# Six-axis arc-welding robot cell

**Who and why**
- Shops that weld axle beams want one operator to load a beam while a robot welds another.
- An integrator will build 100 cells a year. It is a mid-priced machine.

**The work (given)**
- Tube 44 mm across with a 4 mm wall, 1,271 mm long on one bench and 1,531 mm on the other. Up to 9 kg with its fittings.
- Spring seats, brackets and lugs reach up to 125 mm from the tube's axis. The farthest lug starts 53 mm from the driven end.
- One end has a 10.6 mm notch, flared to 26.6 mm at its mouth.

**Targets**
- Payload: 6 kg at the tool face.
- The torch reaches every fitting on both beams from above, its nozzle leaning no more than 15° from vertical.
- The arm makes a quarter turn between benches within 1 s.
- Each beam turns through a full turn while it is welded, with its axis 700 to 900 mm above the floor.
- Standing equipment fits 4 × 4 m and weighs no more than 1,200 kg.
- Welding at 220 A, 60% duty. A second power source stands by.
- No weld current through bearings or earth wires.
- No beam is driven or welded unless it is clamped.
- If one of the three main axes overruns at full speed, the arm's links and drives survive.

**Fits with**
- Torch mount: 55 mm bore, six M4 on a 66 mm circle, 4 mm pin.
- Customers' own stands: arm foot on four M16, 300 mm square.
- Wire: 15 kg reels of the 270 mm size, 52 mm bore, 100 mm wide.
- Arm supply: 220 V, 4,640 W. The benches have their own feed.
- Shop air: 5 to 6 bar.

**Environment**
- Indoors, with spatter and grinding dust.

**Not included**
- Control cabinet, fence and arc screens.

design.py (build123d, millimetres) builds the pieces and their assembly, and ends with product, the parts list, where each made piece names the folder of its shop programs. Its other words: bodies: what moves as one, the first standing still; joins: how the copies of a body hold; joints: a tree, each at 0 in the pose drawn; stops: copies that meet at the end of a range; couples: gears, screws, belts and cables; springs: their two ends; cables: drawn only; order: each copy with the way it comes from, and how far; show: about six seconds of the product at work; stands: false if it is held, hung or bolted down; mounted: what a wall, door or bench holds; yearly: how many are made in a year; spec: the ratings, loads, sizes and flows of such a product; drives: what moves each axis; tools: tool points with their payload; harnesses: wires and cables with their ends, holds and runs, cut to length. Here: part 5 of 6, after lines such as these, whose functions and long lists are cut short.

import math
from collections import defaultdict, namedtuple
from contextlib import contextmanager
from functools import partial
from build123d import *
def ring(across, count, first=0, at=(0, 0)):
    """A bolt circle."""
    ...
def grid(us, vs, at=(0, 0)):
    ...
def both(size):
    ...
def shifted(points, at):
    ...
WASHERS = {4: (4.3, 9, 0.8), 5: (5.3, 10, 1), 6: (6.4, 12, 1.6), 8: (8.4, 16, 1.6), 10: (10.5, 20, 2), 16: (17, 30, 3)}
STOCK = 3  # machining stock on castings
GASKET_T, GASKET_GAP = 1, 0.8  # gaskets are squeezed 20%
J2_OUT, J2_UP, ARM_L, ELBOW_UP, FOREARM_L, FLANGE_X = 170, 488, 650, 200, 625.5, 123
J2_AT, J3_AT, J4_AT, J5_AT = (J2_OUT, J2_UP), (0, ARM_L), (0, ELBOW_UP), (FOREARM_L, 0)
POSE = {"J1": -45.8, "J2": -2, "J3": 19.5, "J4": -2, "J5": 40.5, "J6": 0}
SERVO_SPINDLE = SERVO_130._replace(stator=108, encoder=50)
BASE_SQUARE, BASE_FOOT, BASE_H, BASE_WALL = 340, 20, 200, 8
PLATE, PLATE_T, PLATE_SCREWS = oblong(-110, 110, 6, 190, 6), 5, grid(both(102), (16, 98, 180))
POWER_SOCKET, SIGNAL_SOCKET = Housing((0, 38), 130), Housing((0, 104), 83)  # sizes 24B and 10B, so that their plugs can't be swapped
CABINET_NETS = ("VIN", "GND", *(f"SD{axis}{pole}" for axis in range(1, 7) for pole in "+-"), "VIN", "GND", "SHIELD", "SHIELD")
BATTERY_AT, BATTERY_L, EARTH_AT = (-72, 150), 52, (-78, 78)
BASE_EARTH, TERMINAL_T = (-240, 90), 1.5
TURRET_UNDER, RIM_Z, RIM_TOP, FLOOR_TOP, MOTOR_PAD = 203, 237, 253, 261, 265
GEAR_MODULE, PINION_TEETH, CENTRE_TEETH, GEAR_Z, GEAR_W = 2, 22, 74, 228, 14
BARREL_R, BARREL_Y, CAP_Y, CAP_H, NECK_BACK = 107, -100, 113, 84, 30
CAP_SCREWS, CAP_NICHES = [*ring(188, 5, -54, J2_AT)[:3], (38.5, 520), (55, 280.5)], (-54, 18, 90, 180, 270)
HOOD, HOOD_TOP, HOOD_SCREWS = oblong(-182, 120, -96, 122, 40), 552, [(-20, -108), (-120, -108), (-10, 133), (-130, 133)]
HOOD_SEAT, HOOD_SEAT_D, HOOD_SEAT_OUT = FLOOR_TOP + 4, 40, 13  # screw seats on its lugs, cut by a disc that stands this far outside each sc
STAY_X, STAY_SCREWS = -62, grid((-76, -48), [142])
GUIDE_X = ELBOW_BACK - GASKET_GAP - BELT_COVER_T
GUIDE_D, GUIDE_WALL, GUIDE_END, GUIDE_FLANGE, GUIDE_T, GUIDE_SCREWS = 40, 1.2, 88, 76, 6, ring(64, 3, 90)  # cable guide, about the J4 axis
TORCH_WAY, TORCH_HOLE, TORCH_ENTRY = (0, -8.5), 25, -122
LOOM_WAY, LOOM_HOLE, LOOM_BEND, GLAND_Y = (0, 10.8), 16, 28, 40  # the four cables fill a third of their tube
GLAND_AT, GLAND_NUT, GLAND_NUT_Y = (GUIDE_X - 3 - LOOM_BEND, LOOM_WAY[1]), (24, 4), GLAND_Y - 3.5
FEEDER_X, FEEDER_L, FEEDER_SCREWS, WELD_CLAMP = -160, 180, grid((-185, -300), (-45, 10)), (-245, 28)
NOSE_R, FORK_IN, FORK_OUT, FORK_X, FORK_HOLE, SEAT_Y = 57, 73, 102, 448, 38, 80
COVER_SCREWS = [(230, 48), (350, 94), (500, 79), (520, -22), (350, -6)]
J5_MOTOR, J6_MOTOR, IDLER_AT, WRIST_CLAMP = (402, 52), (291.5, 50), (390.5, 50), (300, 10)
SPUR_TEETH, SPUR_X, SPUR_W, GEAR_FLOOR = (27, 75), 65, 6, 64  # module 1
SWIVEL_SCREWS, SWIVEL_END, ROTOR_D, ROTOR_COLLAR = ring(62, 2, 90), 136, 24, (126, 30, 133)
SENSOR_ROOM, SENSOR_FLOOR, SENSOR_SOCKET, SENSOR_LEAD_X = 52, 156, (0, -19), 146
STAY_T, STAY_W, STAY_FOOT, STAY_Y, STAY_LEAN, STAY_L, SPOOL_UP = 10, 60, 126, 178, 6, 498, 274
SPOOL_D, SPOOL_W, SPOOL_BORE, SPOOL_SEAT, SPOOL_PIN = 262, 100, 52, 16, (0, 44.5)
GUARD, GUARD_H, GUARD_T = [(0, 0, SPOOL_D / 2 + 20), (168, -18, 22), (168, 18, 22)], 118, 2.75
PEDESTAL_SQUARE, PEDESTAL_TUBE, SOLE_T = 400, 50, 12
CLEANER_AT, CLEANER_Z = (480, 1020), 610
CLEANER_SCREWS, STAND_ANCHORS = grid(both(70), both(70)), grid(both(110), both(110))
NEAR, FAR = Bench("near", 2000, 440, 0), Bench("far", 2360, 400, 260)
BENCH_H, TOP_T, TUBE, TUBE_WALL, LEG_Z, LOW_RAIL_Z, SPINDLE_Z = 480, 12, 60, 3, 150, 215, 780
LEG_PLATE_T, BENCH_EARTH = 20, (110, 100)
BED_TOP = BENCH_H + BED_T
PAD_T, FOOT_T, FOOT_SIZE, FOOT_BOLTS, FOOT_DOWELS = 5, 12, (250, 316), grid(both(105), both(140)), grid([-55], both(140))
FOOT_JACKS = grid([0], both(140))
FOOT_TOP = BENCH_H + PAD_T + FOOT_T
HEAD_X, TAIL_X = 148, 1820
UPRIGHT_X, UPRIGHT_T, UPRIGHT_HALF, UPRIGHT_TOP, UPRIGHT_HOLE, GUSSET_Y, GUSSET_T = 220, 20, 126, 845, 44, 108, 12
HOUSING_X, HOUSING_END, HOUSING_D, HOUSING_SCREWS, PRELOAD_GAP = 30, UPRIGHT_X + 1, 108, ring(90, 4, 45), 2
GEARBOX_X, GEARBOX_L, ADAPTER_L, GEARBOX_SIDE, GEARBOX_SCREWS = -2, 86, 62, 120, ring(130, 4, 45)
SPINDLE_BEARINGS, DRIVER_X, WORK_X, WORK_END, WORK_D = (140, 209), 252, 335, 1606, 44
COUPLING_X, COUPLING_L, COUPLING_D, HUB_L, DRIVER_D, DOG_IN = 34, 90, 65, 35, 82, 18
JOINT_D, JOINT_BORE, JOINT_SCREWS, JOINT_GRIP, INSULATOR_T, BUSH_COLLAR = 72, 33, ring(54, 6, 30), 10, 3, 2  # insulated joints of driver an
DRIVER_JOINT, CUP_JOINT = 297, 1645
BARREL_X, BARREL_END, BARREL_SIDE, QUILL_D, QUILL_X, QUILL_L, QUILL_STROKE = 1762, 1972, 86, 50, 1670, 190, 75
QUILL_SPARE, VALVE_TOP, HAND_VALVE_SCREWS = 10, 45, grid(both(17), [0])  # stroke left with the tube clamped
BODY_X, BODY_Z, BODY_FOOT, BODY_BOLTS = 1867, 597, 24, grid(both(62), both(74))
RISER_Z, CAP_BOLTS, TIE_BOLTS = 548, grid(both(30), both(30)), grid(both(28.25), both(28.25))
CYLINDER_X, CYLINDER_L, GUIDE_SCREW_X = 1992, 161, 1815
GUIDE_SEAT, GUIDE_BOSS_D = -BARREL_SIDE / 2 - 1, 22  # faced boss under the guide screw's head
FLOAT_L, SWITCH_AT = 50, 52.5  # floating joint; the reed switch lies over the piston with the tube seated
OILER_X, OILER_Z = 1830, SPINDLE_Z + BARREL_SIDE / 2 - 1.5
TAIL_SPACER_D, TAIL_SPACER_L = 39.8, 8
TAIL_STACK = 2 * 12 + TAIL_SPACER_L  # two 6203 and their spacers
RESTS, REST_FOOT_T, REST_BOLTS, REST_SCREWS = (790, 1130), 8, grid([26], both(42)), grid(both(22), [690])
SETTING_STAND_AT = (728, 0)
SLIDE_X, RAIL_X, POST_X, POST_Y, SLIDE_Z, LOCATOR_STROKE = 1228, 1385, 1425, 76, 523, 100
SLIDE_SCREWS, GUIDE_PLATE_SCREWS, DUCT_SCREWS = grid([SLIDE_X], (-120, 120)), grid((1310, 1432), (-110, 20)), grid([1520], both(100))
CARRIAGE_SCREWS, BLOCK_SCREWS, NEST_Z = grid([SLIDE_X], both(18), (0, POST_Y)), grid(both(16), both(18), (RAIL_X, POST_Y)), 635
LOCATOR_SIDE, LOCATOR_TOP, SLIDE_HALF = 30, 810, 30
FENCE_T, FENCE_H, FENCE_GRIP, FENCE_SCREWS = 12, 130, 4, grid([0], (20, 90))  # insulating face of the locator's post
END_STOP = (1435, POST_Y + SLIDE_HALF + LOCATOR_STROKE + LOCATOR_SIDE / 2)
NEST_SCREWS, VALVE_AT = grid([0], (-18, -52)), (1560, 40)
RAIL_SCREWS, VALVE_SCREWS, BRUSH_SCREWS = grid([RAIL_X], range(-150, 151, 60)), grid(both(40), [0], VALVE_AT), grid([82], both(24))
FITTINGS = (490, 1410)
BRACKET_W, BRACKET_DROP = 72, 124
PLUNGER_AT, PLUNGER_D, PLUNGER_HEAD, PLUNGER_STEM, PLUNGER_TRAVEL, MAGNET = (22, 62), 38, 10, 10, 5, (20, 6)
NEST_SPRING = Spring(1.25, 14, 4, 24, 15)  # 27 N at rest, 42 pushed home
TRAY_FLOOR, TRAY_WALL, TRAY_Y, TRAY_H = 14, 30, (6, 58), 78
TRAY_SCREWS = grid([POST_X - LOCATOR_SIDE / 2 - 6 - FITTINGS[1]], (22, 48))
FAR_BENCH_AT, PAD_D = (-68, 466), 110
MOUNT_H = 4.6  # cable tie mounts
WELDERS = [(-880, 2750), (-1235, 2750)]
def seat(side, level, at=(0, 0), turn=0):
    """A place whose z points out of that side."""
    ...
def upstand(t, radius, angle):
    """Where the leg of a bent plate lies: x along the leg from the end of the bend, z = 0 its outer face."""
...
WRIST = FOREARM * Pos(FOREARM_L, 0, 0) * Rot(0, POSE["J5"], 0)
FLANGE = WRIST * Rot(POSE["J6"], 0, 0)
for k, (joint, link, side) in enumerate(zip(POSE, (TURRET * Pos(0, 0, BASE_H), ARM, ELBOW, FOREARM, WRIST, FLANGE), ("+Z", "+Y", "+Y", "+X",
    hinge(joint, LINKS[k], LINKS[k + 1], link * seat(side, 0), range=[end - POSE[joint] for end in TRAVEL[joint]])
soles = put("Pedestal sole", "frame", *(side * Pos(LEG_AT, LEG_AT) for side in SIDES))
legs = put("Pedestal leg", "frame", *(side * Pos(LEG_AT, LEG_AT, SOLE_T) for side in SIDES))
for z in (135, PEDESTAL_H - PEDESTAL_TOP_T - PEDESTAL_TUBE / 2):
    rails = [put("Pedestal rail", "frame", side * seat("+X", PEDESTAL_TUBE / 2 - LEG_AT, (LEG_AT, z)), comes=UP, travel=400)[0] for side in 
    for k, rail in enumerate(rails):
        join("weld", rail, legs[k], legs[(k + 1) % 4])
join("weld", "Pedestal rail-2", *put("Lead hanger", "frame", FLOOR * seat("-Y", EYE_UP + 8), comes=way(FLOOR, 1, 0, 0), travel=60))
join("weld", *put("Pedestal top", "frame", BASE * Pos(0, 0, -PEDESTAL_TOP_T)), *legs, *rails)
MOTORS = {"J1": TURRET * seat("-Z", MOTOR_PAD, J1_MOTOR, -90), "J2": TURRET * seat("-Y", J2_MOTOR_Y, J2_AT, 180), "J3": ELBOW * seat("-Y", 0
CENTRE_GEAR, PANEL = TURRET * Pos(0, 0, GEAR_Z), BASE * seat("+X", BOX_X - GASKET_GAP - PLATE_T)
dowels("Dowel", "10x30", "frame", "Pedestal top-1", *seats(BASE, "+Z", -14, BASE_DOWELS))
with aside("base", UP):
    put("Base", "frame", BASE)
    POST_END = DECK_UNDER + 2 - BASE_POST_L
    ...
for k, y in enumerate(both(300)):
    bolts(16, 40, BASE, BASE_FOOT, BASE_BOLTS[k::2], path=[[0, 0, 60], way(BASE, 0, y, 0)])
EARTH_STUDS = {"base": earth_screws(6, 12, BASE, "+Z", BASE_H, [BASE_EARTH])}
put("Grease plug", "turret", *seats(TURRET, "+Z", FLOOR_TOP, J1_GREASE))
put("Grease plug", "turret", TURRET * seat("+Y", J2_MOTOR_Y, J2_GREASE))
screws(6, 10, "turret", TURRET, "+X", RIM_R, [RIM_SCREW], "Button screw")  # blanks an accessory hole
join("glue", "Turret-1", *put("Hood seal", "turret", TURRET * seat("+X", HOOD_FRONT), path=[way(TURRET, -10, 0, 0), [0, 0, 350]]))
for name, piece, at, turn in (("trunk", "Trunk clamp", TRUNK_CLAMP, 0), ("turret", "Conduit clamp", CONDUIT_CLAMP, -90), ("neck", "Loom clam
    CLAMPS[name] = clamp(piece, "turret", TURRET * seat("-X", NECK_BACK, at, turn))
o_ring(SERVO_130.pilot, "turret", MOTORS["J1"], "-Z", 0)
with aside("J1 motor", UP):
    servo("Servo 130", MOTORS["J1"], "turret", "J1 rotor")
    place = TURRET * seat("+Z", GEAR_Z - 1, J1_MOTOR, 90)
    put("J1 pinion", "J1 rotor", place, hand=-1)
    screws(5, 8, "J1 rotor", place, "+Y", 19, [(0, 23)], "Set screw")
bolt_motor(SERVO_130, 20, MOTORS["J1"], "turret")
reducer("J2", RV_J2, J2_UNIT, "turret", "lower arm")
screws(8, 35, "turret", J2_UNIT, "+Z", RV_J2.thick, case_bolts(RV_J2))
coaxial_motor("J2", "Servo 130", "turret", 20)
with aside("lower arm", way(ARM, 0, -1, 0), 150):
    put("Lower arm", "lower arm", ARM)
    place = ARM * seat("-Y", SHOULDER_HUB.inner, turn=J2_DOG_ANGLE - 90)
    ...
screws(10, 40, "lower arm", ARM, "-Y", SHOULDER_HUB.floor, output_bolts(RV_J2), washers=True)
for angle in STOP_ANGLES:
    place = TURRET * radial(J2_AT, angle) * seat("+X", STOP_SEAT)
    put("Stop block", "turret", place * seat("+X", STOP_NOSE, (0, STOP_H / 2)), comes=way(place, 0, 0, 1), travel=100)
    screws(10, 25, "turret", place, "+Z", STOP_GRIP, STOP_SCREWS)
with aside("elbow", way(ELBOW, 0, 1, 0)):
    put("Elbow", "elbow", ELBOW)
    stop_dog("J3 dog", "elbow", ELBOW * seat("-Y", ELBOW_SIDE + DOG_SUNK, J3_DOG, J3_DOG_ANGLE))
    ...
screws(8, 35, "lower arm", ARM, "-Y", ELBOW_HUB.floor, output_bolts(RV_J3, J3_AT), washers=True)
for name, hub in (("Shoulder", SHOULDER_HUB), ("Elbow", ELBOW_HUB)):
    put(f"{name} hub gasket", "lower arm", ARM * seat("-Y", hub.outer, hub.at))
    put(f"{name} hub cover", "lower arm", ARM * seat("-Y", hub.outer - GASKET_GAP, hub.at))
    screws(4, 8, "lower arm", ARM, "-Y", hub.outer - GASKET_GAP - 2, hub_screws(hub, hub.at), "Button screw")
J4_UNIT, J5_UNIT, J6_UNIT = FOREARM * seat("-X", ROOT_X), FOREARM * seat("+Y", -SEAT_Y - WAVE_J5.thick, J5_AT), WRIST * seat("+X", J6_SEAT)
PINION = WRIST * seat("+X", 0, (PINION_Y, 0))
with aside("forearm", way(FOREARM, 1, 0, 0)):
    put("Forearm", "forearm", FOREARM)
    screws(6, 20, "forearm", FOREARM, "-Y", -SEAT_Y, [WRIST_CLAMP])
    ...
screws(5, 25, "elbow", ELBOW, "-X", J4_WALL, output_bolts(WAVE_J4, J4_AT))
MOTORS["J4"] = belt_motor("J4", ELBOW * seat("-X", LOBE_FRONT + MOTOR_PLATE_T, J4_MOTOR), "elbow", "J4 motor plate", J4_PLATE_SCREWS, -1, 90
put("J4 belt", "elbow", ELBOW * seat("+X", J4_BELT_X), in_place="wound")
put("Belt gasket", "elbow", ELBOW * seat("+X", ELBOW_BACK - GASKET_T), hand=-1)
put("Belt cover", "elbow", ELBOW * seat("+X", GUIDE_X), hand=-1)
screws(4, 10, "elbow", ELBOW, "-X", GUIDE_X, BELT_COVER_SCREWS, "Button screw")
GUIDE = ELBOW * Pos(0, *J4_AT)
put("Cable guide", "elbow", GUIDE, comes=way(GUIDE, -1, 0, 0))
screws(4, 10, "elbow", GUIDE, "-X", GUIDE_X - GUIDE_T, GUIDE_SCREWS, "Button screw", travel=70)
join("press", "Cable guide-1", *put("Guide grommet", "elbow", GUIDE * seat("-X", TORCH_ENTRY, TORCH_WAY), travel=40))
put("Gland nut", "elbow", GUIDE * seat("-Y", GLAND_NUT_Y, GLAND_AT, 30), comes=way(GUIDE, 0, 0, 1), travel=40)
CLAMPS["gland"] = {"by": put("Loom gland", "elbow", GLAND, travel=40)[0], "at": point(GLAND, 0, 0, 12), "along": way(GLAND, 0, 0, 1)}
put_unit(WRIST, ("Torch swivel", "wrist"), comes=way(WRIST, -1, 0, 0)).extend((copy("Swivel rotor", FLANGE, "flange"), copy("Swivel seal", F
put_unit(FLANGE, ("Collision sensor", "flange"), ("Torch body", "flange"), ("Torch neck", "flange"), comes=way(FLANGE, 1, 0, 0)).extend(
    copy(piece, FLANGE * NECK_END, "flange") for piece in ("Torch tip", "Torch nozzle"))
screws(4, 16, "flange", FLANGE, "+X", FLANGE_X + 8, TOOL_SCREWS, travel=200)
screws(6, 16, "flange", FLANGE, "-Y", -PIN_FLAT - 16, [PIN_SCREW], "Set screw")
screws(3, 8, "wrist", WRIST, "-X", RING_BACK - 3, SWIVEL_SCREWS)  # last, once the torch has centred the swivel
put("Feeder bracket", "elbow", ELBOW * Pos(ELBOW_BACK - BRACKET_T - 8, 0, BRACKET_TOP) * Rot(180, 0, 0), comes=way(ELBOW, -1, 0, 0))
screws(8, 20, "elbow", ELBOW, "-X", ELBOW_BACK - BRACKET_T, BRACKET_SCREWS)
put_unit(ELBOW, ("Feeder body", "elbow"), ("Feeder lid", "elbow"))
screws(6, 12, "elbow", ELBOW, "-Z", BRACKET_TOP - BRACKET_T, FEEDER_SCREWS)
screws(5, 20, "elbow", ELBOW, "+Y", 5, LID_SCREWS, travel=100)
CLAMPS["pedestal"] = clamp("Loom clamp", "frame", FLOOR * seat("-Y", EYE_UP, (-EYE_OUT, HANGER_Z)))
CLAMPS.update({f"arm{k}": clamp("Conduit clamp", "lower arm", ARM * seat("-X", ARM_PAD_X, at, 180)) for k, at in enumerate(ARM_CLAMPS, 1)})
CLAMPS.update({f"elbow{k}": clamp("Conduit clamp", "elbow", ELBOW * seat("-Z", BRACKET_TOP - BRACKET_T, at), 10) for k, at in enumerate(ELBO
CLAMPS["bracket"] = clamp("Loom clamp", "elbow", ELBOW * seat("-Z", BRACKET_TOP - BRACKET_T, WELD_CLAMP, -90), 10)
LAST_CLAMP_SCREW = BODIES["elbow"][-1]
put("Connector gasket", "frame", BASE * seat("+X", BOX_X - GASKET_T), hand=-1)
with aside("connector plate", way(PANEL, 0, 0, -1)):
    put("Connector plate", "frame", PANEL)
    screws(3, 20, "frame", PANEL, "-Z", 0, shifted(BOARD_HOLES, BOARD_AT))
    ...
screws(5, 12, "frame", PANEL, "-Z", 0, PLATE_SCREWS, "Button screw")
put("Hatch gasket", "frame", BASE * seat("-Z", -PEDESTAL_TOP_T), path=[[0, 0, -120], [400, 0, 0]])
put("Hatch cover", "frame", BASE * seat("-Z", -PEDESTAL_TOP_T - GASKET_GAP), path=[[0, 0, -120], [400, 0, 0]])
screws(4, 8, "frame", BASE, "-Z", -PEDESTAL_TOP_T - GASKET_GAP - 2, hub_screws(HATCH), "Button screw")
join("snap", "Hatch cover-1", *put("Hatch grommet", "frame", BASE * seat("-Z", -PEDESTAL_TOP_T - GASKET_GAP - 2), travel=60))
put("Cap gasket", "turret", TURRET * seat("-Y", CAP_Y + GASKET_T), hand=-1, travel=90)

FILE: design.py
put("Shoulder cap", "turret", TURRET * Pos(0, CAP_Y + GASKET_GAP), comes=way(TURRET, 0, 1, 0), travel=90)
screws(5, 16, "turret", TURRET, "+Y", CAP_Y + GASKET_GAP + 8, CAP_SCREWS)
with aside("hood", UP, path=[[0, 0, 5], way(TURRET, -300, 0, 0)]):
    join("glue", *put("Turret hood", "turret", TURRET), *(put(trim, "turret", TURRET, comes=way(TURRET, 1, 0, 0))[0] for trim in ("Edge trim", "Side trim")))
screws(5, 12, "turret", TURRET, "+Z", HOOD_SEAT, HOOD_SCREWS)
for piece, side, hand in (("Left forearm cover", "+Y", 1), ("Right forearm cover", "-Y", -1)):
    put("Forearm gasket", "forearm", FOREARM * seat("-Y", hand * FORK_OUT + GASKET_T * (hand > 0)), comes=way(FOREARM, 0, hand, 0))
    put(piece, "forearm", FOREARM * Pos(0, hand * (FORK_OUT + GASKET_GAP)), comes=way(FOREARM, 0, hand, 0))
    screws(4, 20, "forearm", FOREARM, side, hand * (FORK_OUT + GASKET_GAP + 12), COVER_SCREWS)

# ---- Spool
STAY = TURRET * Pos(STAY_X, STAY_Y, MOTOR_PAD) * Rot(0, 0, 90)
STAY_LEG = STAY * upstand(STAY_T, 12, 90 - STAY_LEAN) * Rot(180, 0, 0)
SPOOL, CONDUIT_ARM = STAY_LEG * Pos(SPOOL_UP, 0, GUARD_T), STAY_LEG * Pos(STAY_L - 16, 0)
put("Spool stay", "turret", STAY)
screws(8, 22, "turret", TURRET, "+Z", MOTOR_PAD + STAY_T, STAY_SCREWS)
put("Spool guard", "turret", SPOOL * Pos(0, 0, -GUARD_T))
put_unit(SPOOL, ("Spool axle", "turret"), ("Spool hub", "spool"))
screws(8, 22, "turret", STAY_LEG, "-Z", -STAY_T, grid(both(22), [0], (SPOOL_UP, 0)))
put_unit(SPOOL, ("Spool reel", "spool", SPOOL_SEAT), ("Wire coil", "spool", SPOOL_SEAT + 4))
put("Spool nut", "spool", SPOOL * Pos(0, 0, SPOOL_SEAT + SPOOL_W))
join("linked", "Wire coil-1", "Spool reel-1")
put("Conduit arm", "turret", CONDUIT_ARM)
screws(8, 22, "turret", CONDUIT_ARM, "-Z", -STAY_T)
put("Conduit coupling", "turret", CONDUIT_ARM * seat("+X", 11, (0, 74)))
hinge("spool", "turret", "spool", SPOOL * Pos(0, 0, 60), holds_by=["Spool hub-1", "Spool axle-1"])  # the feeder turns it by the wire, against the drag brake

# ---- The drive trains, from each joint back to its rotor
for name, on, place in (("J1 input", "turret", CENTRE_GEAR), ("J4 input", "elbow", J4_UNIT), ("J5 input", "forearm", J5_UNIT), ("J6 generator", "wrist", J6_UNIT),
                        ("J6 pinion", "wrist", PINION * Pos(0, 0, 40)), ("J6 input", "wrist", FOREARM * seat("+Y", SEAT_Y, J5_AT)), ("J6 idler", "forearm", FOREARM * seat("+Y", SEAT_Y, IDLER_AT))):
    hinge(name, on, name, place)
MOTOR_COPY = {"J1": ("Servo 130", 1), "J2": ("Servo 130", 2), "J3": ("Servo 80", 1), "J4": ("Servo 60", 3), "J5": ("Servo 60", 1), "J6": ("Servo 60", 2)}
for joint, on in zip(POSE, ("turret", "turret", "elbow", "elbow", "forearm", "forearm")):
    hinge(f"{joint} rotor", on, f"{joint} rotor", MOTORS[joint])


def geared(follows, joint, ratio, part="output"):
    return {"follows": follows, "drive": joint, "ratio": ratio, "between": [f"{joint} reducer input-1", f"{joint} reducer {part}-1"], "unit": True}


COUPLES = [
    geared("J1 input", "J1", -32.54), geared("J2 rotor", "J2", -121), geared("J3 rotor", "J3", 81), geared("J4 input", "J4", 50, "case"), geared("J5 input", "J5", 50), geared("J6 generator", "J6", -30),
    {"follows": "J1 rotor", "drive": "J1 input", "ratio": CENTRE_TEETH / PINION_TEETH, "between": ["J1 pinion-1", "J1 reducer input-1"]},
    {"follows": "J4 rotor", "drive": "J4 input", "between": ["J4 motor pulley-1", "Hollow pulley-1"], "belt": "J4 belt-1"},
    {"follows": "J5 rotor", "drive": "J5 input", "between": ["J5 motor pulley-1", "J5 input pulley-1"], "belt": "J5 belt-1"},
    {"follows": "J6 pinion", "drive": "J6 generator", "ratio": -SPUR_TEETH[1] / SPUR_TEETH[0], "between": ["J6 pinion-1", "Ring gear-1"]},
    {"follows": "J6 input", "drive": "J6 pinion", "ratio": -1, "between": ["Mitre gear-2", "Mitre gear-1"]},
    {"follows": "J6 idler", "drive": "J6 input", "between": ["Idler pulley-1", "J6 driven pulley-2"], "belt": "J6 second belt-1"},
    {"follows": "J6 rotor", "drive": "J6 idler", "between": ["J6 motor pulley-1", "J6 driven pulley-1"], "belt": "J6 first belt-1"},
]


def motor_part(joint, part):
    return "{1} {0}-{2}".format(part, *MOTOR_COPY[joint])


RATINGS = {"J1": (490, 1225, 163), "J2": (600, 1500, 149), "J3": (160, 470, 223), "J4": (45, 135, 169), "J5": (25, 56, 270), "J6": (10, 24, 398)}  # N m rated and peak, degrees a second
DRIVES = [{"joint": joint, "by": [motor_part(joint, "stator"), motor_part(joint, "rotor")], "rated": rated, "peak": peak, "speed": speed, "brake": True, **({"with": "J5"} if joint == "J6" else {})}
          for joint, (rated, peak, speed) in RATINGS.items()]

# ---- Benches
def weld_frame(bench, at):
    """MIG fillet welds all round; the top is stitched to the rails."""
    title, side_y, ends = bench.name.title(), (bench.width - TUBE) / 2, (TUBE / 2, bench.length - TUBE / 2)
    spots, low, high = grid(ends, both(side_y)), LOW_RAIL_Z + TUBE / 2, BENCH_H - TOP_T - TUBE / 2
    upright = lambda x, y, z: at * seat("+Z", z, (x, y), 180 * (y < 0))
    with aside(f"{bench.name} frame", UP):
        soles = put("Leg plate", "frame", *seats(at, "+Z", LEG_Z - LEG_PLATE_T, spots))
        legs = put("Bench leg", "frame", *(upright(x, y, LEG_Z) for x, y in spots))
        for sole, leg in zip(soles, legs):
            join("weld", sole, leg)
        for z in (low, high):
            rails = put(f"{title} long rail", "frame", *seats(at, "+X", TUBE, grid(both(side_y), [z])), comes=UP)
            crosses = put(f"{title} cross rail", "frame", *seats(at, "-Y", bench.width / 2 - TUBE, grid((*ends, bench.length / 2), [z])), comes=UP)
            if z == low:
                posts = put("Bench post", "frame", *(upright(bench.length / 2, y, LOW_RAIL_Z + TUBE) for y in both(side_y)))
            for k in (0, 1):
                join("weld", rails[k], legs[k], legs[k + 2], posts[k])
                join("weld", crosses[k], legs[2 * k], legs[2 * k + 1])
            join("weld", crosses[2], *rails)
        top = put(f"{title} bench top", "frame", at * Pos(0, 0, BENCH_H - TOP_T))[0]
        join("weld", top, *rails, *crosses, *put("Shim pad", "frame", *seats(at, "+Z", BENCH_H, grid((HEAD_X, TAIL_X + bench.tail), [0]))))
        for k, spot_ in enumerate(spots, 1):
            with aside(f"{bench.name} foot {k}", (0, 0, -1)):
                put("Levelling foot", "frame", at * Pos(*spot_))
                nuts("Lock nut M20", "ISO4035 M20", "frame", at * Pos(*spot_, LEG_Z - LEG_PLATE_T - 10))


def fix_foot(bench, at, x):
    """Bolted down, brought in line on a test bar, then dowelled. The jack screws lift the foot for shimming, and off its dowels."""
    bolts(10, 30, at, FOOT_TOP, shifted(FOOT_BOLTS, (x, 0)))
    nuts("Nut M10", "ISO4032 M10", "frame", *seats(at, "+Z", FOOT_TOP, shifted(FOOT_JACKS, (x, 0))), travel=50)
    screws(10, 30, "frame", at, "+Z", FOOT_TOP - FOOT_T + 30, shifted(FOOT_JACKS, (x, 0)), "Bolt")
    dowels("Foot dowel", "8x28", "frame", f"{bench.name.title()} bench top-1", *seats(at, "+Z", FOOT_TOP - 27, shifted(FOOT_DOWELS, (x, 0))))


def insulated_joint(body, place, piece, piece_place):
    """place: the hub's face, z toward the work. Insulator and socket go on, and screws in bushes draw them tight from behind."""
    put("Insulator", body, place)
    put(piece, body, piece_place, comes=way(place, 0, 0, 1))
    put("Insulating bush", body, *seats(place, "-Z", -JOINT_GRIP, JOINT_SCREWS), travel=60)
    screws(6, 25, body, place, "-Z", -JOINT_GRIP - BUSH_COLLAR, JOINT_SCREWS, travel=70)


def build_headstock(bench, at):
    name, turning, line = bench.name, f"{bench.name} spindle", at * seat("+X", 0, (0, SPINDLE_Z))
    along, back = lambda x: line * Pos(0, 0, x), way(at, -1, 0, 0)
    with aside(f"{name} bracket", UP):
        foot = put("Foot plate", "frame", at * Pos(HEAD_X, 0, FOOT_TOP - FOOT_T - STOCK))[0]
        upright = put("Upright", "frame", along(UPRIGHT_X), comes=UP)[0]
        gussets = put("Gusset", "frame", *(at * seat("-Y", y + GUSSET_T / 2, (UPRIGHT_X, FOOT_TOP)) for y in both(GUSSET_Y)), comes=UP)
        join("weld", foot, upright, *gussets)
        join("weld", upright, *gussets)
    fix_foot(bench, at, HEAD_X)
    put("Wave spring", "frame", along(SPINDLE_BEARINGS[1] + 14.9), hand=-1)
    with aside(f"{name} headstock", back):
        put("Spindle housing", "frame", along(HOUSING_X))
        with aside(f"{name} shaft", way(at, 1, 0, 0)):
            spindle = put("Spindle", turning, line)[0]
            rings = bearing("6205", along(SPINDLE_BEARINGS[1]), turning, "frame", -1)
            put("Bearing spacer", turning, along(SPINDLE_BEARINGS[0] + 15), hand=-1)
            put("Outer spacer", "frame", along(SPINDLE_BEARINGS[0] + 15), hand=-1)
            rings = rings + bearing("6205", along(SPINDLE_BEARINGS[0]), turning, "frame", -1)
            put("Shim ring", turning, along(SPINDLE_BEARINGS[0] - 2), hand=-1)
            nuts("Spindle nut", "ISO4035 M24x1.5", turning, line * seat("-Z", SPINDLE_BEARINGS[0] - 2))
            put("Coupling key", turning, line * seat("+X", 7.5, (0, 106.5)))
            put("Driver key", turning, line * seat("+X", 11.5, (0, 272)))
        join("press", spindle, *rings[::2])
        put_unit(along(COUPLING_X), ("Gearbox hub", turning), ("Coupling spider", turning, HUB_L), ("Spindle hub", turning, COUPLING_L - HUB_L), hand=-1)
        put("Gearbox flange", "frame", along(GEARBOX_X), hand=-1)
        screws(8, 30, "frame", line, "-Z", GEARBOX_X + 15, HOUSING_SCREWS)
        MOTORS[turning] = along(GEARBOX_X - GEARBOX_L - ADAPTER_L) * Rot(0, 0, -90)
        put_unit(along(GEARBOX_X), ("Gearbox case", "frame"), ("Gearbox output", turning), hand=-1).extend(
            (copy("Gearbox adapter", MOTORS[turning], "frame"), copy("Gearbox input", MOTORS[turning], f"{name} rotor")))
        screws(8, 35, "frame", line, "+Z", HOUSING_X - 9, GEARBOX_SCREWS)
        for x, shaft in ((HUB_L / 2, 25), (COUPLING_L - HUB_L / 2, 22)):
            screws(8, 16, turning, line, "-X", -shaft / 2 - 16, [(0, COUPLING_X + x)], "Set screw")
    screws(8, 35, "frame", line, "+Z", UPRIGHT_X + UPRIGHT_T, HOUSING_SCREWS)
    servo("Spindle servo", MOTORS[turning], "frame", f"{name} rotor")
    bolt_motor(SERVO_SPINDLE, 25, MOTORS[turning], "frame")
    with aside(f"{name} driver", way(at, 1, 0, 0)):
        put("Driver hub", turning, along(DRIVER_X))
        insulated_joint(turning, along(DRIVER_JOINT), "Work driver", along(DRIVER_JOINT + INSULATOR_T))
    screws(8, 16, turning, line, "-X", -JOINT_BORE / 2 - 16, [(0, DRIVER_X + 22)], "Set screw")
    screws(10, 25, turning, line, "+Y", DRIVER_D / 2, [(0, WORK_X + DOG_IN)], "Set screw")
    put("Earth brush", "frame", along(UPRIGHT_X + UPRIGHT_T), comes=way(at, 0, 1, 0))
    screws(6, 16, "frame", line, "+Z", UPRIGHT_X + UPRIGHT_T + 6, BRUSH_SCREWS)
    hinge(turning, "frame", turning, along(SPINDLE_BEARINGS[1]), range=[-360, 360], after={f"{name} locator": LOCATOR_STROKE})
    hinge(f"{name} rotor", "frame", f"{name} rotor", MOTORS[turning])


def build_nest(name, on, place):
    """The tray with its sprung plunger."""
    line, back = place * seat("-X", -BRACKET_W / 2, PLUNGER_AT), PLUNGER_HEAD + PLUNGER_TRAVEL + TRAY_WALL
    with aside(name, UP):
        tray = put("Nest tray", on, place)
        spring = put("Nest spring", on, line * Pos(0, 0, PLUNGER_HEAD), hand=-1)[0]
        plunger = put("Nest plunger", name, line, hand=-1)
        join("glue", *plunger, *put("Nest magnet", name, line, hand=-1))
        washer = put("Washer M8", name, line * Pos(0, 0, back))
        nuts("Lock nut M8", "ISO7040 M8", name, line * Pos(0, 0, back + WASHERS[8][2]))
    JOINTS.append({"name": name, "type": "slide", "on": on, "moves": name, "at": point(line, 0, 0, back - 10), "axis": way(line, 0, 0, 1), "range": [0, PLUNGER_TRAVEL]})
    STOPS.extend({"joint": name, "at": at, "between": piece + tray} for at, piece in ((0, washer), (PLUNGER_TRAVEL, plunger)))
    SPRINGS.append({"copy": spring, "from": [on, point(line, 0, 0, PLUNGER_HEAD + NEST_SPRING.fitted)], "to": [name, point(line, 0, 0, PLUNGER_HEAD)]})


def build_fixtures(bench, at):
    name, moving, tail = bench.name, f"{bench.name} locator", at * Pos(bench.tail, 0)
    put(f"{name.title()} bed plate", "frame", at * Pos(0, 0, BENCH_H))
    screws(6, 12, "frame", at, "+Z", BED_TOP, bed_screws(bench), "Button screw")
    for k, x in enumerate((RESTS[0], RESTS[1] + bench.tail), 1):
        with aside(f"{name} rest {k}", UP):
            join("weld", *put("Rest foot", "frame", at * Pos(x, 0, BED_TOP)), *put("Rest post", "frame", at * seat("+X", x - 6), comes=UP))
            put("Rest head", "frame", at * seat("+X", x + 6))
            screws(8, 25, "frame", at, "+X", x + 18, REST_SCREWS, washers=True)
        screws(8, 22, "frame", at, "+Z", BED_TOP + REST_FOOT_T, shifted(REST_BOLTS, (x, 0)))
    put("Guide plate", "frame", tail * Pos(0, 0, BED_TOP))
    screws(6, 25, "frame", tail, "+Z", BED_TOP + 8, GUIDE_PLATE_SCREWS, washers=True)
    _, carriage = put_unit(tail * Pos(RAIL_X, 0, BED_TOP + 8), ("Guide rail", "frame"), ("Guide block", moving))
    screws(5, 16, "frame", tail, "+Z", BED_TOP + 17, RAIL_SCREWS[:3])
    screws(5, 16, "frame", tail, "+Z", BED_TOP + 17, RAIL_SCREWS[3:])
    ORDER[-1][-1]["aside"] = {carriage: way(at, 0, -2 * POST_Y, 0)}
    cylinder = put_unit(tail * Pos(SLIDE_X, 0, BED_TOP), ("Rodless barrel", "frame"), ("Rodless carriage", moving))
    screws(6, 20, "frame", tail, "+Z", BED_TOP + 6, SLIDE_SCREWS)
    with aside(moving, UP):
        slide = put("Locator slide", moving, tail * Pos(0, 0, SLIDE_Z))
        post = put("Locator post", moving, tail * seat("+Z", SLIDE_Z + 8, (POST_X, POST_Y)))
        join("weld", *post, *slide)
        fence = tail * seat("-Y", POST_Y - LOCATOR_SIDE / 2 + FENCE_T, (POST_X, LOCATOR_TOP - FENCE_H))
        put("Locator fence", moving, fence)
        screws(5, 12, moving, fence, "+Z", FENCE_GRIP, FENCE_SCREWS)
    screws(5, 14, moving, tail, "+Z", SLIDE_Z + 8, CARRIAGE_SCREWS + BLOCK_SCREWS, washers=True)
    nest, tray = tail * seat("+X", POST_X - LOCATOR_SIDE / 2 - 12, (POST_Y, NEST_Z)), tail * Pos(FITTINGS[1], 0, NEST_Z)
    put("Locator nest", moving, nest, hand=-1, travel=60)
    screws(8, 25, moving, nest, "-Z", 0, NEST_SCREWS, washers=True)
    build_nest(f"{name} plunger", moving, tray)
    screws(5, 16, moving, tray, "+Z", TRAY_FLOOR - 6, TRAY_SCREWS)
    put("End stop", "frame", tail * Pos(*END_STOP, BED_TOP + 8))
    screws(8, 45, "frame", tail, "+Z", SLIDE_Z + 8, [END_STOP])
    EARTH_STUDS[name] = earth_screws(6, 12, at, "-Z", BENCH_H - TOP_T, earth_points(bench))
    put("Cable duct", "frame", tail * Pos(DUCT_SCREWS[0][0], 0, BED_TOP))
    screws(6, 16, "frame", tail, "+Z", BED_TOP + 3, DUCT_SCREWS)
    put("Valve unit", "frame", tail * seat("-Z", BENCH_H - TOP_T, VALVE_AT), travel=100)
    screws(6, 12, "frame", tail, "-Z", BENCH_H - TOP_T - 4, VALVE_SCREWS)
    JOINTS.append({"name": moving, "type": "slide", "on": "frame", "moves": moving, "at": point(tail, RAIL_X, POST_Y, SLIDE_Z - 18), "axis": way(at, 0, 1, 0), "range": [0, LOCATOR_STROKE]})
    DRIVES.append({"joint": moving, "by": cylinder, "rated": 240, "peak": 290, "speed": 200})


def build_tailstock(bench, at):
    name, moving, cup, tail = bench.name, f"{bench.name} quill", f"{bench.name} cup", at * Pos(bench.tail, 0)
    line = tail * seat("+X", 0, (0, SPINDLE_Z))
    along = lambda x: line * Pos(0, 0, x)
    with aside(f"{name} riser", UP):
        foot = put("Foot plate", "frame", tail * Pos(TAIL_X, 0, FOOT_TOP - FOOT_T - STOCK))
        webs = put("Riser web", "frame", *(tail * seat("+X", BODY_X + x - 10, (0, FOOT_TOP)) for x in both(36)), comes=UP)
        join("weld", *foot, *webs)
        join("weld", *put("Riser top", "frame", tail * Pos(BODY_X, 0, RISER_Z)), *webs)
    fix_foot(bench, tail, TAIL_X)
    put("Height block", "frame", tail * Pos(BODY_X, 0, RISER_Z + FOOT_T))
    with aside(f"{name} tailstock", way(at, 1, 0, 0), path=[way(at, 30, 0, 0), [0, 0, 400]]):
        body = put("Tailstock body", "frame", tail * Pos(BODY_X, 0, BODY_Z))[0]
        join("press", body, *put("Ball oiler", "frame", tail * Pos(OILER_X, 0, OILER_Z), travel=30))
        with aside(f"{name} ram", way(at, 1, 0, 0), 350):  # both threads are tightened in the open; then the quill goes in from behind, with the cylinder on it
            cylinder = put_unit(along(CYLINDER_X), ("Cylinder barrel", "frame"), ("Cylinder rod", moving), ("Cylinder switch", "frame"), ("Pressure switch", "frame"))[:2]
            put("Cylinder plate", "frame", along(BARREL_END), hand=-1)
            nuts("Rod nut", "ISO4035 M16x1.5", moving, along(QUILL_X + QUILL_L + FLOAT_L), hand=-1)
            put("Floating joint", moving, along(QUILL_X + QUILL_L), hand=-1)
            put("Quill", moving, along(QUILL_X), hand=-1)  # held by its slot, and drawn against the stud's hexagon
        screws(8, 200, "frame", line, "+Z", CYLINDER_X + CYLINDER_L, TIE_BOLTS)
        screws(12, 25, "frame", tail, "-Y", GUIDE_SEAT, [(GUIDE_SCREW_X, SPINDLE_Z)])
        put("Quill cap", "frame", line * seat("-Z", BARREL_X))
        screws(6, 20, "frame", line, "-Z", BARREL_X - 10, CAP_BOLTS)
        with aside(cup, way(at, -1, 0, 0)):  # the bearings are pressed onto the arbor by their inner rings
            arbor = put("Tail arbor", cup, along(QUILL_X))[0]
            rings = bearing("6203", along(QUILL_X), cup, moving)
            put("Tail inner spacer", cup, along(QUILL_X + 12))
            put("Tail outer spacer", moving, along(QUILL_X + 12))
            rings = rings + bearing("6203", along(QUILL_X + TAIL_STACK - 12), cup, moving)
            join("press", arbor, *rings[::2])
            insulated_joint(cup, line * seat("-Z", CUP_JOINT + INSULATOR_T), "Tail cup", along(CUP_JOINT))
        screws(4, 4, moving, line, "-X", -TAIL_SPACER_D / 2 - 4, [(0, QUILL_X + TAIL_STACK / 2)], "Set screw")
        valve = tail * Pos(BARREL_END + 10, 0, SPINDLE_Z + VALVE_TOP) * Rot(0, 0, 90)
        put_unit(valve, ("Hand valve", "frame"), ("Valve knob", "frame"))
        screws(5, 30, "frame", valve, "+Z", 22, HAND_VALVE_SCREWS)
    screws(10, 70, "frame", tail, "+Z", BODY_Z + BODY_FOOT - STOCK, shifted(BODY_BOLTS, (BODY_X, 0)))
    # The tube stops the quill short of the end of its stroke, so that the whole thrust clamps it; the spare stroke runs only on an empty bench.
    JOINTS.append({"name": moving, "type": "slide", "on": "frame", "moves": moving, "at": point(line, 0, 0, GUIDE_SCREW_X), "axis": way(at, 1, 0, 0), "range": [-QUILL_SPARE, QUILL_STROKE - QUILL_SPARE]})
    hinge(cup, moving, cup, along(QUILL_X + 12))
    DRIVES.append({"joint": moving, "by": cylinder, "rated": 1500, "peak": 1850, "speed": 100})  # worked by the hand valve, not by the controller


def load_work(bench, at):
    """The axle tube with its fittings tacked on."""
    turning, line = f"{bench.name} spindle", at * Pos(0, 0, SPINDLE_Z)
    stations, lugs = (FITTINGS[0], FITTINGS[1] + bench.tail), (FITTINGS[0] - 100, FITTINGS[0] - 66, FITTINGS[1] + bench.tail + 66, FITTINGS[1] + bench.tail + 124)
    fittings = [copy(piece, line * Pos(x, 0), turning) for piece, places in (("Spring seat", stations), ("Axle bracket", stations), ("Damper lug", lugs)) for x in places]
    step([copy(f"{bench.name.title()} work tube", line * seat("+X", WORK_X), turning), *fittings], UP, path=[way(at, 40, 0, 0), [0, 0, 250]])


BENCHES = {NEAR: Pos(0, NEAR.width / 2), FAR: Pos(*FAR_BENCH_AT) * Pos(0, FAR.length) * Rot(0, 0, -90)}
for k, (bench, at) in enumerate(reversed(BENCHES.items()), 1):
    for build in (weld_frame, build_headstock, build_fixtures, load_work, build_tailstock):
        build(bench, at)
    spindle = f"{bench.name} spindle"
    MOTOR_COPY[spindle] = ("Spindle servo", k)
    COUPLES.append({"follows": f"{bench.name} rotor", "drive": spindle, "ratio": 40, "between": [f"Gearbox input-{k}", f"Gearbox output-{k}"], "unit": True})
    DRIVES.append({"joint": spindle, "by": [motor_part(spindle, "stator"), motor_part(spindle, "rotor")], "rated": 150, "peak": 230, "speed": 70, "brake": True})

# ---- The setter's tools, torch cleaner and power sources
at = BENCHES[NEAR]
with aside("setting stand", way(at, 0, -1, 0), path=[[0, 0, 10], [0, -400, 0]]):
    join("weld", *put("Setting foot", "frame", at * Pos(*SETTING_STAND_AT, BED_TOP)), *put("Setting blade", "frame", at * seat("-Y", -24, (SETTING_STAND_AT[0], BED_TOP + REST_FOOT_T)), comes=UP))
put_unit(at * Pos(922, 12, BED_TOP), ("Gauge frame", "frame"), ("Gauge dial", "frame"), comes=(0, -0.98, 0.2))
put("Spanner", "frame", at * Pos(700, 184, BENCH_H) * Rot(0, 0, -6))
join("rests", "Setting foot-1", "Near bed plate-1")
join("rests", "Gauge frame-1", "Near bed plate-1")
join("rests", "Spanner-1", "Near bench top-1")
CLEANER = Pos(*CLEANER_AT, CLEANER_Z)
put("Stand sole", "frame", Pos(*CLEANER_AT))
join("weld", *put("Stand post", "frame", Pos(*CLEANER_AT, SOLE_T)), "Stand sole-1", *put("Stand top", "frame", CLEANER * Pos(0, 0, -TOP_T)))
put_unit(CLEANER, *((f"Cleaner {part}", "frame") for part in ("housing", "cylinder", "reamer", "sprayer", "hoses")))
screws(8, 22, "frame", CLEANER, "-Z", -TOP_T, CLEANER_SCREWS)
for at in WELDERS:  # the second stands by, unconnected
    put_unit(Pos(*at), *((f"Welder {part}", "frame") for part in ("plinth", "case", "front", "panel", "left side", "right side")))

for name in ("Screw M10x25", "Screw M5x16", "Screw M4x20", "Screw M3x16", "Button screw M6x10", "Button screw M6x12", "Bolt M10x30", "Washer M10", "Nut M10"):  # zinc flake, where they lie in the open
    PIECES[name]["finish"] = "zinc steel"

# ======== Wiring. The drives, the breaker of each rail, the safety relay and the stop buttons that cut the drives are in the control cabinet, which is left out.
# Rail                       source              load                                        cable
# 3 x 220 V, 7 A (21 peak)   drives 1 and 2      J1 and J2 motors                            power socket (40 A pins), 1.25 mm2
# 3 x 220 V, 4 A (12 peak)   drive 3             J3 motor                                    power socket (16 A pins), 0.75 mm2
# 3 x 220 V, 1.6 A (5 peak)  drives 4 to 6       J4, J5 and J6 motors                        power socket, 0.34 mm2
# 3 x 220 V, 6 A (18 peak)   drives 7 and 8      spindle motors                              their own 6 x 1.5 cables
# 24 V, 5 A                  brake relays        eight brakes, 0.3 to 0.8 A                  two wires beside each motor's phases
# 5 V, 0.6 A                 drives              six encoders, fused on the encoder board    signal socket, one screened cable each
# 5 V, 0.2 A                 drives 7 and 8      spindle encoders                            their own 6 x 0.25 cables
# 3.6 V, 0.3 mA              lithium cell        turn counters, behind a fuse and a diode    the arm's encoder cables
# 24 V, 4 A                  power source        feeder, gas valve, collision sensor         feeder cable; torch cable, slip rings and sensor lead
# 24 V, 0.7 A                cabinet I/O         bench valves and switches, torch cleaner    a 6 x 0.25 cable each, 7 x 0.5
# 25 V, 220 A at 60% duty    power source        arc; back through the earth brushes         2 x 35 mm2, 2 x 25 to the torch, 70 back
# Earth                      cabinet's bar       base, benches, motors                       6 mm2 to a stud on each; a core to each motor
# Air, 5 to 6 bar            shop main           quills, locators, torch cleaner             8 and 6 mm hose
# Gas, 15 l/min              shop main           torch, through the feeder's valve           8 and 5 mm hose
# The encoder screens go by pin 7 of each header to the board's frame layer, and through its spacers and the signal socket to earth.
# Spindle and arc run, and a loaded locator moves, only while that bench's pressure switch and quill switch are made. The quill switch
# is made within 1 of the seated tube's length: not with the quill open, on an empty bench or with the tube standing on its dog.
# The controller caps the summed output of the arm's six motors at 3,300 W, to keep the arm within its supply of 4,640 W.
# Twist: the welding leads take J1 over 878 on its axis (188 degrees a metre). The looms cross J1 and J4 as loose, greased strands and cables,
# over 430 and 385 along the axis (385 and 390 degrees a metre; the thickest are 5.2 and 4.8 across).
def end(on, by, place, at, out, row=None, **more):
    return {"on": on, "by": by, "at": point(place, *at), "out": way(place, *out), **({"row": way(place, *row)} if row else {}), **more}


def hold(place, at, along, **more):
    return {"at": point(place, *at), "along": way(place, *along), **more}


def led(place, *points):
    return [point(place, *at) for at in points]


def braided(*via):
    return {"via": list(via), "cover": "braid"}


def sleeved(*via):
    """In a closed, spatter-proof sleeve of silicone on glass."""
    return {"via": list(via), "cover": "sleeve"}


def onward(at, out):
    """Where a cable leaves the cell."""
    return {"by": "open", "at": at, "out": out}


def motor_ends(joint, power, encoder, **more):
    sockets = motor_sockets(SERVOS[MOTOR_COPY[joint][0]][0])
    return {f"{joint} {name}": end(motor_part(joint, part), plug, MOTORS[joint], at, (1, 0, 0), (0, 1, 0), keyed=f"marked {joint}", **more)
            for name, part, plug, at in zip(("power", "encoder"), ("brake", "encoder"), (power, encoder), sockets)}


def contacts(socket, housing, count, columns, pitch):
    """The crimp contacts behind a panel socket."""
    u, v = housing.at
    pins = {str(k + 1): point(PANEL, u + pitch * (k % columns - (columns - 1) / 2), v + pitch * (k // columns - (count / columns - 1) / 2), 14) for k in range(count)}
    return end(socket, "ferrule", PANEL, (u, v, 14), UP, pins=pins, keyed="by the size of its housing")


def hose(d, start, finish, colour="blue"):
    return {"kind": f"{colour} PU hose", "d": d, "from": start, "to": finish}


def tie(on, at, out, along, d=8):
    """A cable tie through a mount that is stuck to a bench's tube."""
    place = Plane(at, along, out).location
    mount = put("Tie mount", "frame", place, travel=30)[0]
    join("glue", mount, on)
    return hold(place, (0, 0, MOUNT_H + d / 2 + 0.3), (1, 0, 0), tie=mount)


def line(name, start, finish, via, **more):
    """A harness of one run; via lists its lengths, points and ties."""
    holds = {f"tie {k}": item for k, item in enumerate(via) if isinstance(item, dict)}
    return {"name": name, "ends": {"a": start, "b": finish}, "holds": holds, "runs": [{"via": ["a", *(f"tie {k}" if f"tie {k}" in holds else item for k, item in enumerate(via)), "b"], **more}]}


def single(name, start, finish, via, kind="blue PU hose", d=8, **more):
    return {**line(name, start, finish, via), "cables": [{"kind": kind, "d": d, "from": "a", "to": "b", **more}]}


def motor_strand(k, joint):
    """A motor's phase, earth and brake wires are twisted together, so that their fields cancel beside the encoder cables.
    Those that pass J4 with the torch cable have a jacket; the others lie in the castings, in conduit or in a sleeve all the way."""
    kind, d, amps, brake = MOTOR_WIRES[joint]
    wires = (("U", "red", amps), ("V", "white", amps), ("W", "black", amps), ("PE", "green-yellow", 0), ("BK+", "brown", brake), ("BK-", "blue", brake))
    return {"kind": kind, "d": d, "from": "power", "to": f"{joint} power",
            "cores": [[f"{joint} {net}", str(6 * (k - 1) + pin), str(pin), colour, load] for pin, (net, colour, load) in enumerate(wires, 1)]}


def encoder_cable(k, joint):
    cores = zip(("+5V", "GND", f"SD{k}+", f"SD{k}-", "VBAT", "GND", "SHIELD"), ("red", "black", "blue", "violet", "brown", "white", "grey"))
    return {"kind": "7x0.14 screened robot cable, three twisted pairs and drain", "d": 4.4, "from": f"{joint} header", "to": f"{joint} encoder",
            "cores": [[net, str(pin), str(pin), colour, 0.1] for pin, (net, colour) in enumerate(cores, 1)]}


DOWN, LEFT, RIGHT, BACK, FRONT = (0, 0, -1), (-1, 0, 0), (1, 0, 0), (0, 1, 0), (0, -1, 0)
WELD_AMPS = 220
MOTOR_WIRES = {**dict.fromkeys(("J1", "J2"), ("4x1.25 + 2x0.34 PTFE 600 V robot strand", 5.2, 7, 0.8)), "J3": ("4x0.75 + 2x0.34 PTFE 600 V robot strand", 4.4, 4, 0.5),
               "J4": ("6x0.34 PTFE 600 V robot strand", 3.4, 1.6, 0.3), **dict.fromkeys(("J5", "J6"), ("6x0.34 PTFE 600 V robot cable, PUR jacket", 4.8, 1.6, 0.3))}  # kind, diameter, phase and brake amps
FEEDER_CORES = [(net, str(k), str(k), colour, amps) for k, (net, colour, amps) in enumerate((("FEED+", "red", 3.4), ("FEED-", "black", 3.4), ("GAS", "blue", 0.3), ("COMMON", "white", 0.3), ("CRASH1", "brown", 0.02), ("CRASH2", "grey", 0.02)), 1)]
FEEDER_BACK = FEEDER_X - FEEDER_L - 4
WELD_CLAMPS = {name: CLAMPS.pop(name) for name in ("pedestal", "neck", "bracket")}
HARNESSES = [{
    "name": "Arm", "after": LAST_CLAMP_SCREW,
    "ends": {"power": contacts("Power socket-1", POWER_SOCKET, 36, 9, 6), **{f"{joint} header": {"board": "Encoder board-1", "ref": joint, "keyed": f"marked {joint}"} for joint in POSE},
             **motor_ends("J1", "Mini-Fit 2x3", "Micro-Fit 2x4"), **motor_ends("J2", "Mini-Fit 2x3", "Micro-Fit 2x4"), **motor_ends("J3", "M12 power 6", "M12 8"),
             **motor_ends("J4", "M12 power 6", "M12 8"),  # the contacts of J5 and J6 pass the cable guide before they go into their housings
             **motor_ends("J5", "Mini-Fit 2x3", "Micro-Fit 2x4", fitted_in_place=True), **motor_ends("J6", "Mini-Fit 2x3", "Micro-Fit 2x4", fitted_in_place=True)},
    "holds": CLAMPS,
    "runs": [["power", 190, *led(BASE, (-180, 55, 50)), "base"],
             *([f"{joint} header", length, "base"] for joint, length in zip(POSE, (240, 230, 240, 230, 245, 235))),
             ["base", 545, *led(BASE, (-60, -4, 28), (-12, -9, 80), (0, -10, 150), (0, -10, 260)), "trunk"],
             braided("trunk", 265, *led(TURRET, (0, -5, 500), (-45, 40, 500), (-80, 102, 450)), "J1 power"), ["trunk", 270, *led(TURRET, (0, -8, 505), (-55, 40, 515), (-90, 102, 490)), "J1 encoder"],
             braided("trunk", 240, *led(TURRET, (0, 0, 500), (-14, 40, 490), (14, 68, 478), (58, 95, 485)), "J2 power"), ["trunk", 340, *led(TURRET, (-4, -4, 502), (-22, 40, 480), (14, 70, 462), (56, 120, 475)), "J2 encoder"],
             braided("trunk", 315, *led(TURRET, (6, -30, 505), (-10, -58, 470), (-4, -54, 390), (12, -60, 335)), "turret"),
             {"via": ["turret", 620, *led(TURRET, (-10, -200, 335), (-80, -230, 470), (30, -200, 630)), "arm1", 161, "arm2", 700, *led(ARM, (-150, -200, 510), (-260, -200, 620), (-200, -170, 760)), "elbow1", 81, "elbow2"],
              "cover": "conduit 17"},
             sleeved("elbow2", 195, *led(ELBOW, (-95, 90, 108), (-30, 105, 122)), "J3 power"), ["elbow2", 220, *led(ELBOW, (-100, 105, 104), (-30, 136, 118)), "J3 encoder"],
             sleeved("elbow2", 240, *led(ELBOW, (-90, 75, 85), (0, 82, 75)), "J4 power"), ["elbow2", 290, *led(ELBOW, (-90, 70, 75), (20, 78, 62)), "J4 encoder"],
             {"via": ["elbow2", 250, *led(ELBOW, (-113, 95, 106), (-114, 122, 155), (-115, 98, 203)), "gland"], "cover": "conduit 13"},
             ["gland", 470, *led(GUIDE, (GLAND_AT[0] + 8, 8, LOOM_WAY[1]), (GUIDE_X, *LOOM_WAY), (GUIDE_END, *LOOM_WAY)), *led(FOREARM, (200, -48, 0)), "forearm"],
             braided("forearm", 265, *led(FOREARM, (338, -60, 20), (300, -52, 50), (240, -48, 50), (212, -20, 50)), "J6 power"),
             ["forearm", 420, *led(FOREARM, (340, -62, 20), (300, -60, 44), (240, -62, 34), (214, -42, 42)), "J6 encoder"],
             ["forearm", 135, *led(FOREARM, (345, -45, 0), (336, -18, 32)), "J5 power"], ["forearm", 195, *led(FOREARM, (350, -35, -8), (345, 10, 0), (330, 20, 30)), "J5 encoder"]],
    "cables": [cable(k, joint) for k, joint in enumerate(POSE, 1) for cable in (motor_strand, encoder_cable)],
}, {
    "name": "Signal jumper", "after": "Nut M3-4", "ends": {"socket": contacts("Signal socket-1", SIGNAL_SOCKET, 18, 9, 4), "board": {"board": "Encoder board-1", "ref": "J7"}},
    "runs": [{"via": ["socket", 50, "board"], "cover": "twisted"}],  # in pairs
    "wires": [[net, f"socket.{k}", f"board.{k}", f"AWG24 PTFE {('white', 'blue')[k % 2]}", 0.3] for k, net in enumerate(CABINET_NETS, 1)],
}, {
    "name": "Cell lead", "after": "Nut M3-4", "ends": {"cell": end("Encoder battery-1", "lead", PANEL, (*BATTERY_AT, BATTERY_L), UP, (0, 1, 0), pitch=3), "board": {"board": "Encoder board-1", "ref": "J8"}},
    "runs": [["cell", 75, "board"]], "wires": [["CELL", "cell.1", "board.1", "AWG24 red", 0.01], ["GND", "cell.2", "board.2", "AWG24 black", 0.01]],
}, {
    "name": "Earth", "after": EARTH_SCREW, "ends": {"socket": end("Power socket-1", "screw", PANEL, (-48, POWER_SOCKET.at[1], 14), UP), "stud": end(EARTH_SCREW, "ring M4", PANEL, (*EARTH_AT, PLATE_T), (0.3, -0.95, 0), UP)},
    "runs": [["socket", 70, "stud"]], "wires": [["PE", "socket.1", "stud.1", "2.5 mm2 green-yellow"]],
}, {
    "name": "Torch cable", "after": LAST_CLAMP_SCREW,
    "ends": {"feeder": end("Feeder body-1", "screw", GUIDE, (FEEDER_X + 8, *TORCH_WAY), (1, 0, 0), (0, 1, 0), pitch=5), "torch": end("Torch swivel-1", "lead", WRIST, (FLANGE_X, 0, 0), (-1, 0, 0), (0, 1, 0), pitch=3)},
    "runs": [sleeved("feeder", 940, *led(GUIDE, (GUIDE_X, *TORCH_WAY), (GUIDE_END, *TORCH_WAY)), *led(FOREARM, (300, 0, -20), (444, 0, 0), (600, 0, 0)), "torch")],
    "wires": [[net, f"feeder.{k}", f"torch.{k}", size, amps] for k, (net, size, amps) in enumerate((*[("WELD+", "25 mm2 silicone flex black", WELD_AMPS / 2)] * 2, ("CRASH1", "AWG24 PTFE brown", 0.02), ("CRASH2", "AWG24 PTFE grey", 0.02)), 1)],
    "cables": [hose(5, "feeder", "torch", "black"), {"kind": "black liner hose", "d": 4.5, "from": "feeder", "to": "torch"}],
}, {
    # From the swivel's slip rings, half round its rotor to the sensor's switch, which opens in a crash. Both ends turn with the flange.
    "name": "Sensor lead", "after": "Swivel rotor-1",
    "ends": {"rings": end("Swivel rotor-1", "lead", FLANGE, (SENSOR_LEAD_X, 0, ROTOR_D / 2), UP, (1, 0, 0), pitch=2),
             "sensor": end("Collision sensor-1", "JST PH 2", FLANGE, (SENSOR_FLOOR, *SENSOR_SOCKET), (-1, 0, 0), (0, 1, 0))},
    "runs": [["rings", 76, *led(FLANGE, *((SENSOR_LEAD_X, *at) for at in ring(44, 8, -45)[2::-1])), "sensor"]],
    "wires": [[net, f"rings.{k}", f"sensor.{k}", f"AWG26 PTFE {colour}", 0.02] for k, (net, colour) in enumerate((("CRASH1", "brown"), ("CRASH2", "grey")), 1)],
}]
WIRE_CONDUIT = {"d": 9, "finish": "black plastic", "through": [
    ["turret", point(CONDUIT_ARM, 81, 0, 74), way(CONDUIT_ARM, 1, 0, 0)], ["turret", point(ARM, -325, 435, 600), way(ARM, -0.65, 0.45, 0.6)],
    ["lower arm", point(ARM, -735, 495, 885), way(ARM, -0.75, -0.35, 0.6)], ["lower arm", point(ARM, -840, 245, 1070), way(ARM, 0.3, -0.95, 0.2)],
    ["elbow", point(ELBOW, FEEDER_BACK - 10, -14, 232), way(ELBOW, 1, 0, 0)]]}


def pipe_bench(k, bench, switch, supply):
    """Air from the valve unit to the locator and the hand valve, and on to the quill's cylinder; the leads of both cylinders' switches. switch: the first length of the quill's lead."""
    edge = bench.length - bench.tail
    tail, name, valves, under = BENCHES[bench] * Pos(bench.tail, 0), bench.name.title(), f"Valve unit-{k}", BENCH_H - 100
    port = lambda x, hand: end(f"Hand valve-{k}", "fitting", tail, (BARREL_END - 5 + x, 31 * hand, SPINDLE_Z + VALVE_TOP + 15), (0, hand, 0))
    yield single(f"{name} quill supply", port(30, -1), end(valves, "fitting", tail, (VALVE_AT[0] + 30, VALVE_AT[1] - 20, under), (1, 0, 0)), supply)
    for stroke, x, cap, length in (("back", 15, 15, 200), ("forward", 45, CYLINDER_L - 15, 265)):
        yield single(f"{name} quill {stroke}", port(x, 1), end(f"Cylinder barrel-{k}", "fitting", tail, (CYLINDER_X + cap, 38, SPINDLE_Z), (0, 1, 0)), [length])
    for stroke, x in (("out", -12), ("in", 12)):
        yield single(f"{name} locator {stroke}", end(f"Rodless barrel-{k}", "fitting", tail, (SLIDE_X + x, 240, BED_TOP), DOWN), end(valves, "fitting", tail, (VALVE_AT[0] + x, VALVE_AT[1] + 40, under), (0, 1, 0)),
                     [480, *led(tail, (SLIDE_X + 60 + x, 230, under), (VALVE_AT[0] - 60, 160 + x, under))], d=6)
    yield single(f"{name} locator switch", end(f"Rodless barrel-{k}", "lead", tail, (SLIDE_X, 246, BED_TOP), DOWN), end(valves, "M8 3", tail, (VALVE_AT[0], VALVE_AT[1] + 40, under - 14), (0, 1, 0)),
                 [520, *led(tail, (SLIDE_X + 50, 246, under - 30), (VALVE_AT[0] - 60, 200, under - 30))], "2x0.25 cable", 3.5, amps=0.02)
    yield single(f"{name} quill switch", end(f"Cylinder switch-{k}", "lead", tail, (CYLINDER_X + SWITCH_AT - 10, 0, SPINDLE_Z - 41), DOWN), end(valves, "M8 3", tail, (VALVE_AT[0] + 30, VALVE_AT[1], under - 14), (1, 0, 0)),
                 [switch, *led(tail, (edge + 20, 0, 600)), tie(f"{name} cross rail-5", point(tail, edge, 0, 440), way(tail, 1, 0, 0), DOWN, 3.5), edge - 1540, *led(tail, (edge - 50, 10, 350), (1780, 45, 350))],
                 "3x0.14 cable", 3.5, amps=0.02)  # one core is common to the reed and the pressure switch


def servo_cables(name, route):
    """A spindle motor's two cables, which go on to the cabinet."""
    plugs = motor_ends(f"{name} spindle", "M23 6", "M17 6").values()
    for k, (plug, (use, kind, d, amps)) in enumerate(zip(plugs, (("power", "6x1.5 screened cable", 10, 6), ("encoder", "6x0.25 screened cable", 7, 0.1)))):
        *via, last = route(k)
        yield single(f"{name.title()} spindle {use}", plug, onward(last, FRONT), via, kind, d, amps=amps)


def weld_lead(name, net, start, finish, *via):
    return {**line(name, start, finish, via, dressed=True), "wires": [[net, "a.1", "b.1", "70 mm2 silicone flex black", WELD_AMPS]]}


def welder_socket(k, by="screw"):
    return end("Welder front-1", by, Pos(*WELDERS[0]), (WELDER_SOCKETS[k][0], -22, WELDER_SOCKETS[k][1]), FRONT)


def brush(k, bench, x):
    return end(f"Earth brush-{k}", "screw", BENCHES[bench], (UPRIGHT_X + UPRIGHT_T + x, 94, SPINDLE_Z), BACK)


def valve_port(k, bench, at, out, by="fitting"):
    return end(f"Valve unit-{k}", by, BENCHES[bench] * Pos(VALVE_AT[0] + bench.tail, VALVE_AT[1], BENCH_H - 100), at, out)


def under_far_bench(x, d):
    return [tie("Far cross rail-6", (x, FAR_ROWS[1], UNDER_RAIL), DOWN, BACK, d), 1156, tie("Far cross rail-4", (x, FAR_ROWS[2], UNDER_RAIL), DOWN, BACK, d), 850]


def valve_cable(k, bench, x, *via):
    return single(f"{bench.name.title()} valve", valve_port(k, bench, (0, -40, 10), FRONT, "M12 8"), onward((x, CABINET_Y, 6), FRONT), [*via, *under_far_bench(x, 5)], "6x0.25 cable", 5, amps=0.1)


def earth_lead(name, start, finish, *via):
    return {**line(name, start, finish, via, dressed=True), "wires": [["PE", "a.1", "b.1", "6 mm2 flex green-yellow"]]}


def bench_stud(bench, k, out):
    return end(EARTH_STUDS[bench.name][k], "ring M6", BENCHES[bench], (*earth_points(bench)[k], BENCH_H - TOP_T), out, DOWN)


def on_floor(z, *points):
    return [(*at, z) for at in points]


OVER_RAIL, UNDER_RAIL, CABINET_Y = LOW_RAIL_Z + TUBE, BENCH_H - TOP_T - TUBE, 3500
FAR_ROWS = [FAR_BENCH_AT[1] + y for y in (TUBE / 2, FAR.length / 2, FAR.length - TUBE / 2)]
FAR_LEFT, FAR_RIGHT = (FAR_BENCH_AT[0] + x for x in both(FAR.width / 2))
HARNESSES += [
    *pipe_bench(1, FAR, 330, [560, (-190, 520, 825), (-225, 470, 720), (-170, 440, 590), tie("Far cross rail-5", (-100, FAR_BENCH_AT[1], 440), FRONT, DOWN), 600, (-100, 520, 350), (-70, 750, 365)]),
    *pipe_bench(2, NEAR, 320, [450, (2022, 125, 800), (2020, 115, 650), tie("Near cross rail-5", (NEAR.length, 130, 440), RIGHT, DOWN), 520, (1950, 150, 350), (1780, 220, 365)]),
    single("Air main", onward((-580, 3950, 4), FRONT), valve_port(1, FAR, (-30, 0, 0), (-1, 0, 0)),
           [1215, tie("Bench leg-1", (FAR_LEFT, FAR_ROWS[2], 180), LEFT, FRONT), 1170, (-285, 2300, 120), tie("Bench post-1", (FAR_LEFT, FAR_ROWS[1], 320), LEFT, FRONT), 690]),
    single("Air link", valve_port(1, FAR, (30, 20, 0), RIGHT), valve_port(2, NEAR, (-30, 0, 0), (-1, 0, 0)),
           [510, tie("Far cross rail-2", (-70, FAR_ROWS[0], OVER_RAIL), UP, FRONT), 345, tie("Near cross rail-1", (TUBE / 2, 250, OVER_RAIL), UP, RIGHT), 1030, (400, 230, 225),
            tie("Near cross rail-6", (NEAR.length / 2, 250, UNDER_RAIL), DOWN, RIGHT), 540]),
    single("Cleaner air", valve_port(1, FAR, (-30, 25, 0), (-1, 0, 0)), end("Cleaner housing-1", "fitting", CLEANER, (-85, 40, 60), (-1, 0, 0)), [665, (120, 1130, 360), (250, 1100, 500), (280, 1060, 640)]),
    single("Cleaner control", end("Cleaner housing-1", "M12 8", CLEANER, (-85, 70, 30), (-1, 0, 0)), onward((-48, CABINET_Y, 6), FRONT),
           [830, (270, 1110, 560), (140, 1200, 360), (-40, 1450, 380), *under_far_bench(-48, 7)], "7x0.5 cable", 7, amps=0.5),
    earth_lead("Base earth", end(EARTH_STUDS["base"][0], "ring M6", BASE, (*BASE_EARTH, BASE_H), (-1, 0, 0), UP), onward((1200, 2250, 4), FRONT), 1250, (1154, 1700, 663), (1190, 1720, 4), (1200, 2100, 4)),
    earth_lead("Far earth", bench_stud(FAR, 0, FRONT), onward((-100, CABINET_Y, 4), FRONT), 1350, (-100, 2716, 455), (-100, 2716, 4)),
    earth_lead("Earth link", bench_stud(NEAR, 0, FRONT), bench_stud(FAR, 1, FRONT), 550, (110, 275, 455), (110, 290, 370), (100, 425, 370), (40, 490, 370), (-10, 576, 370), (-10, 576, 455)),
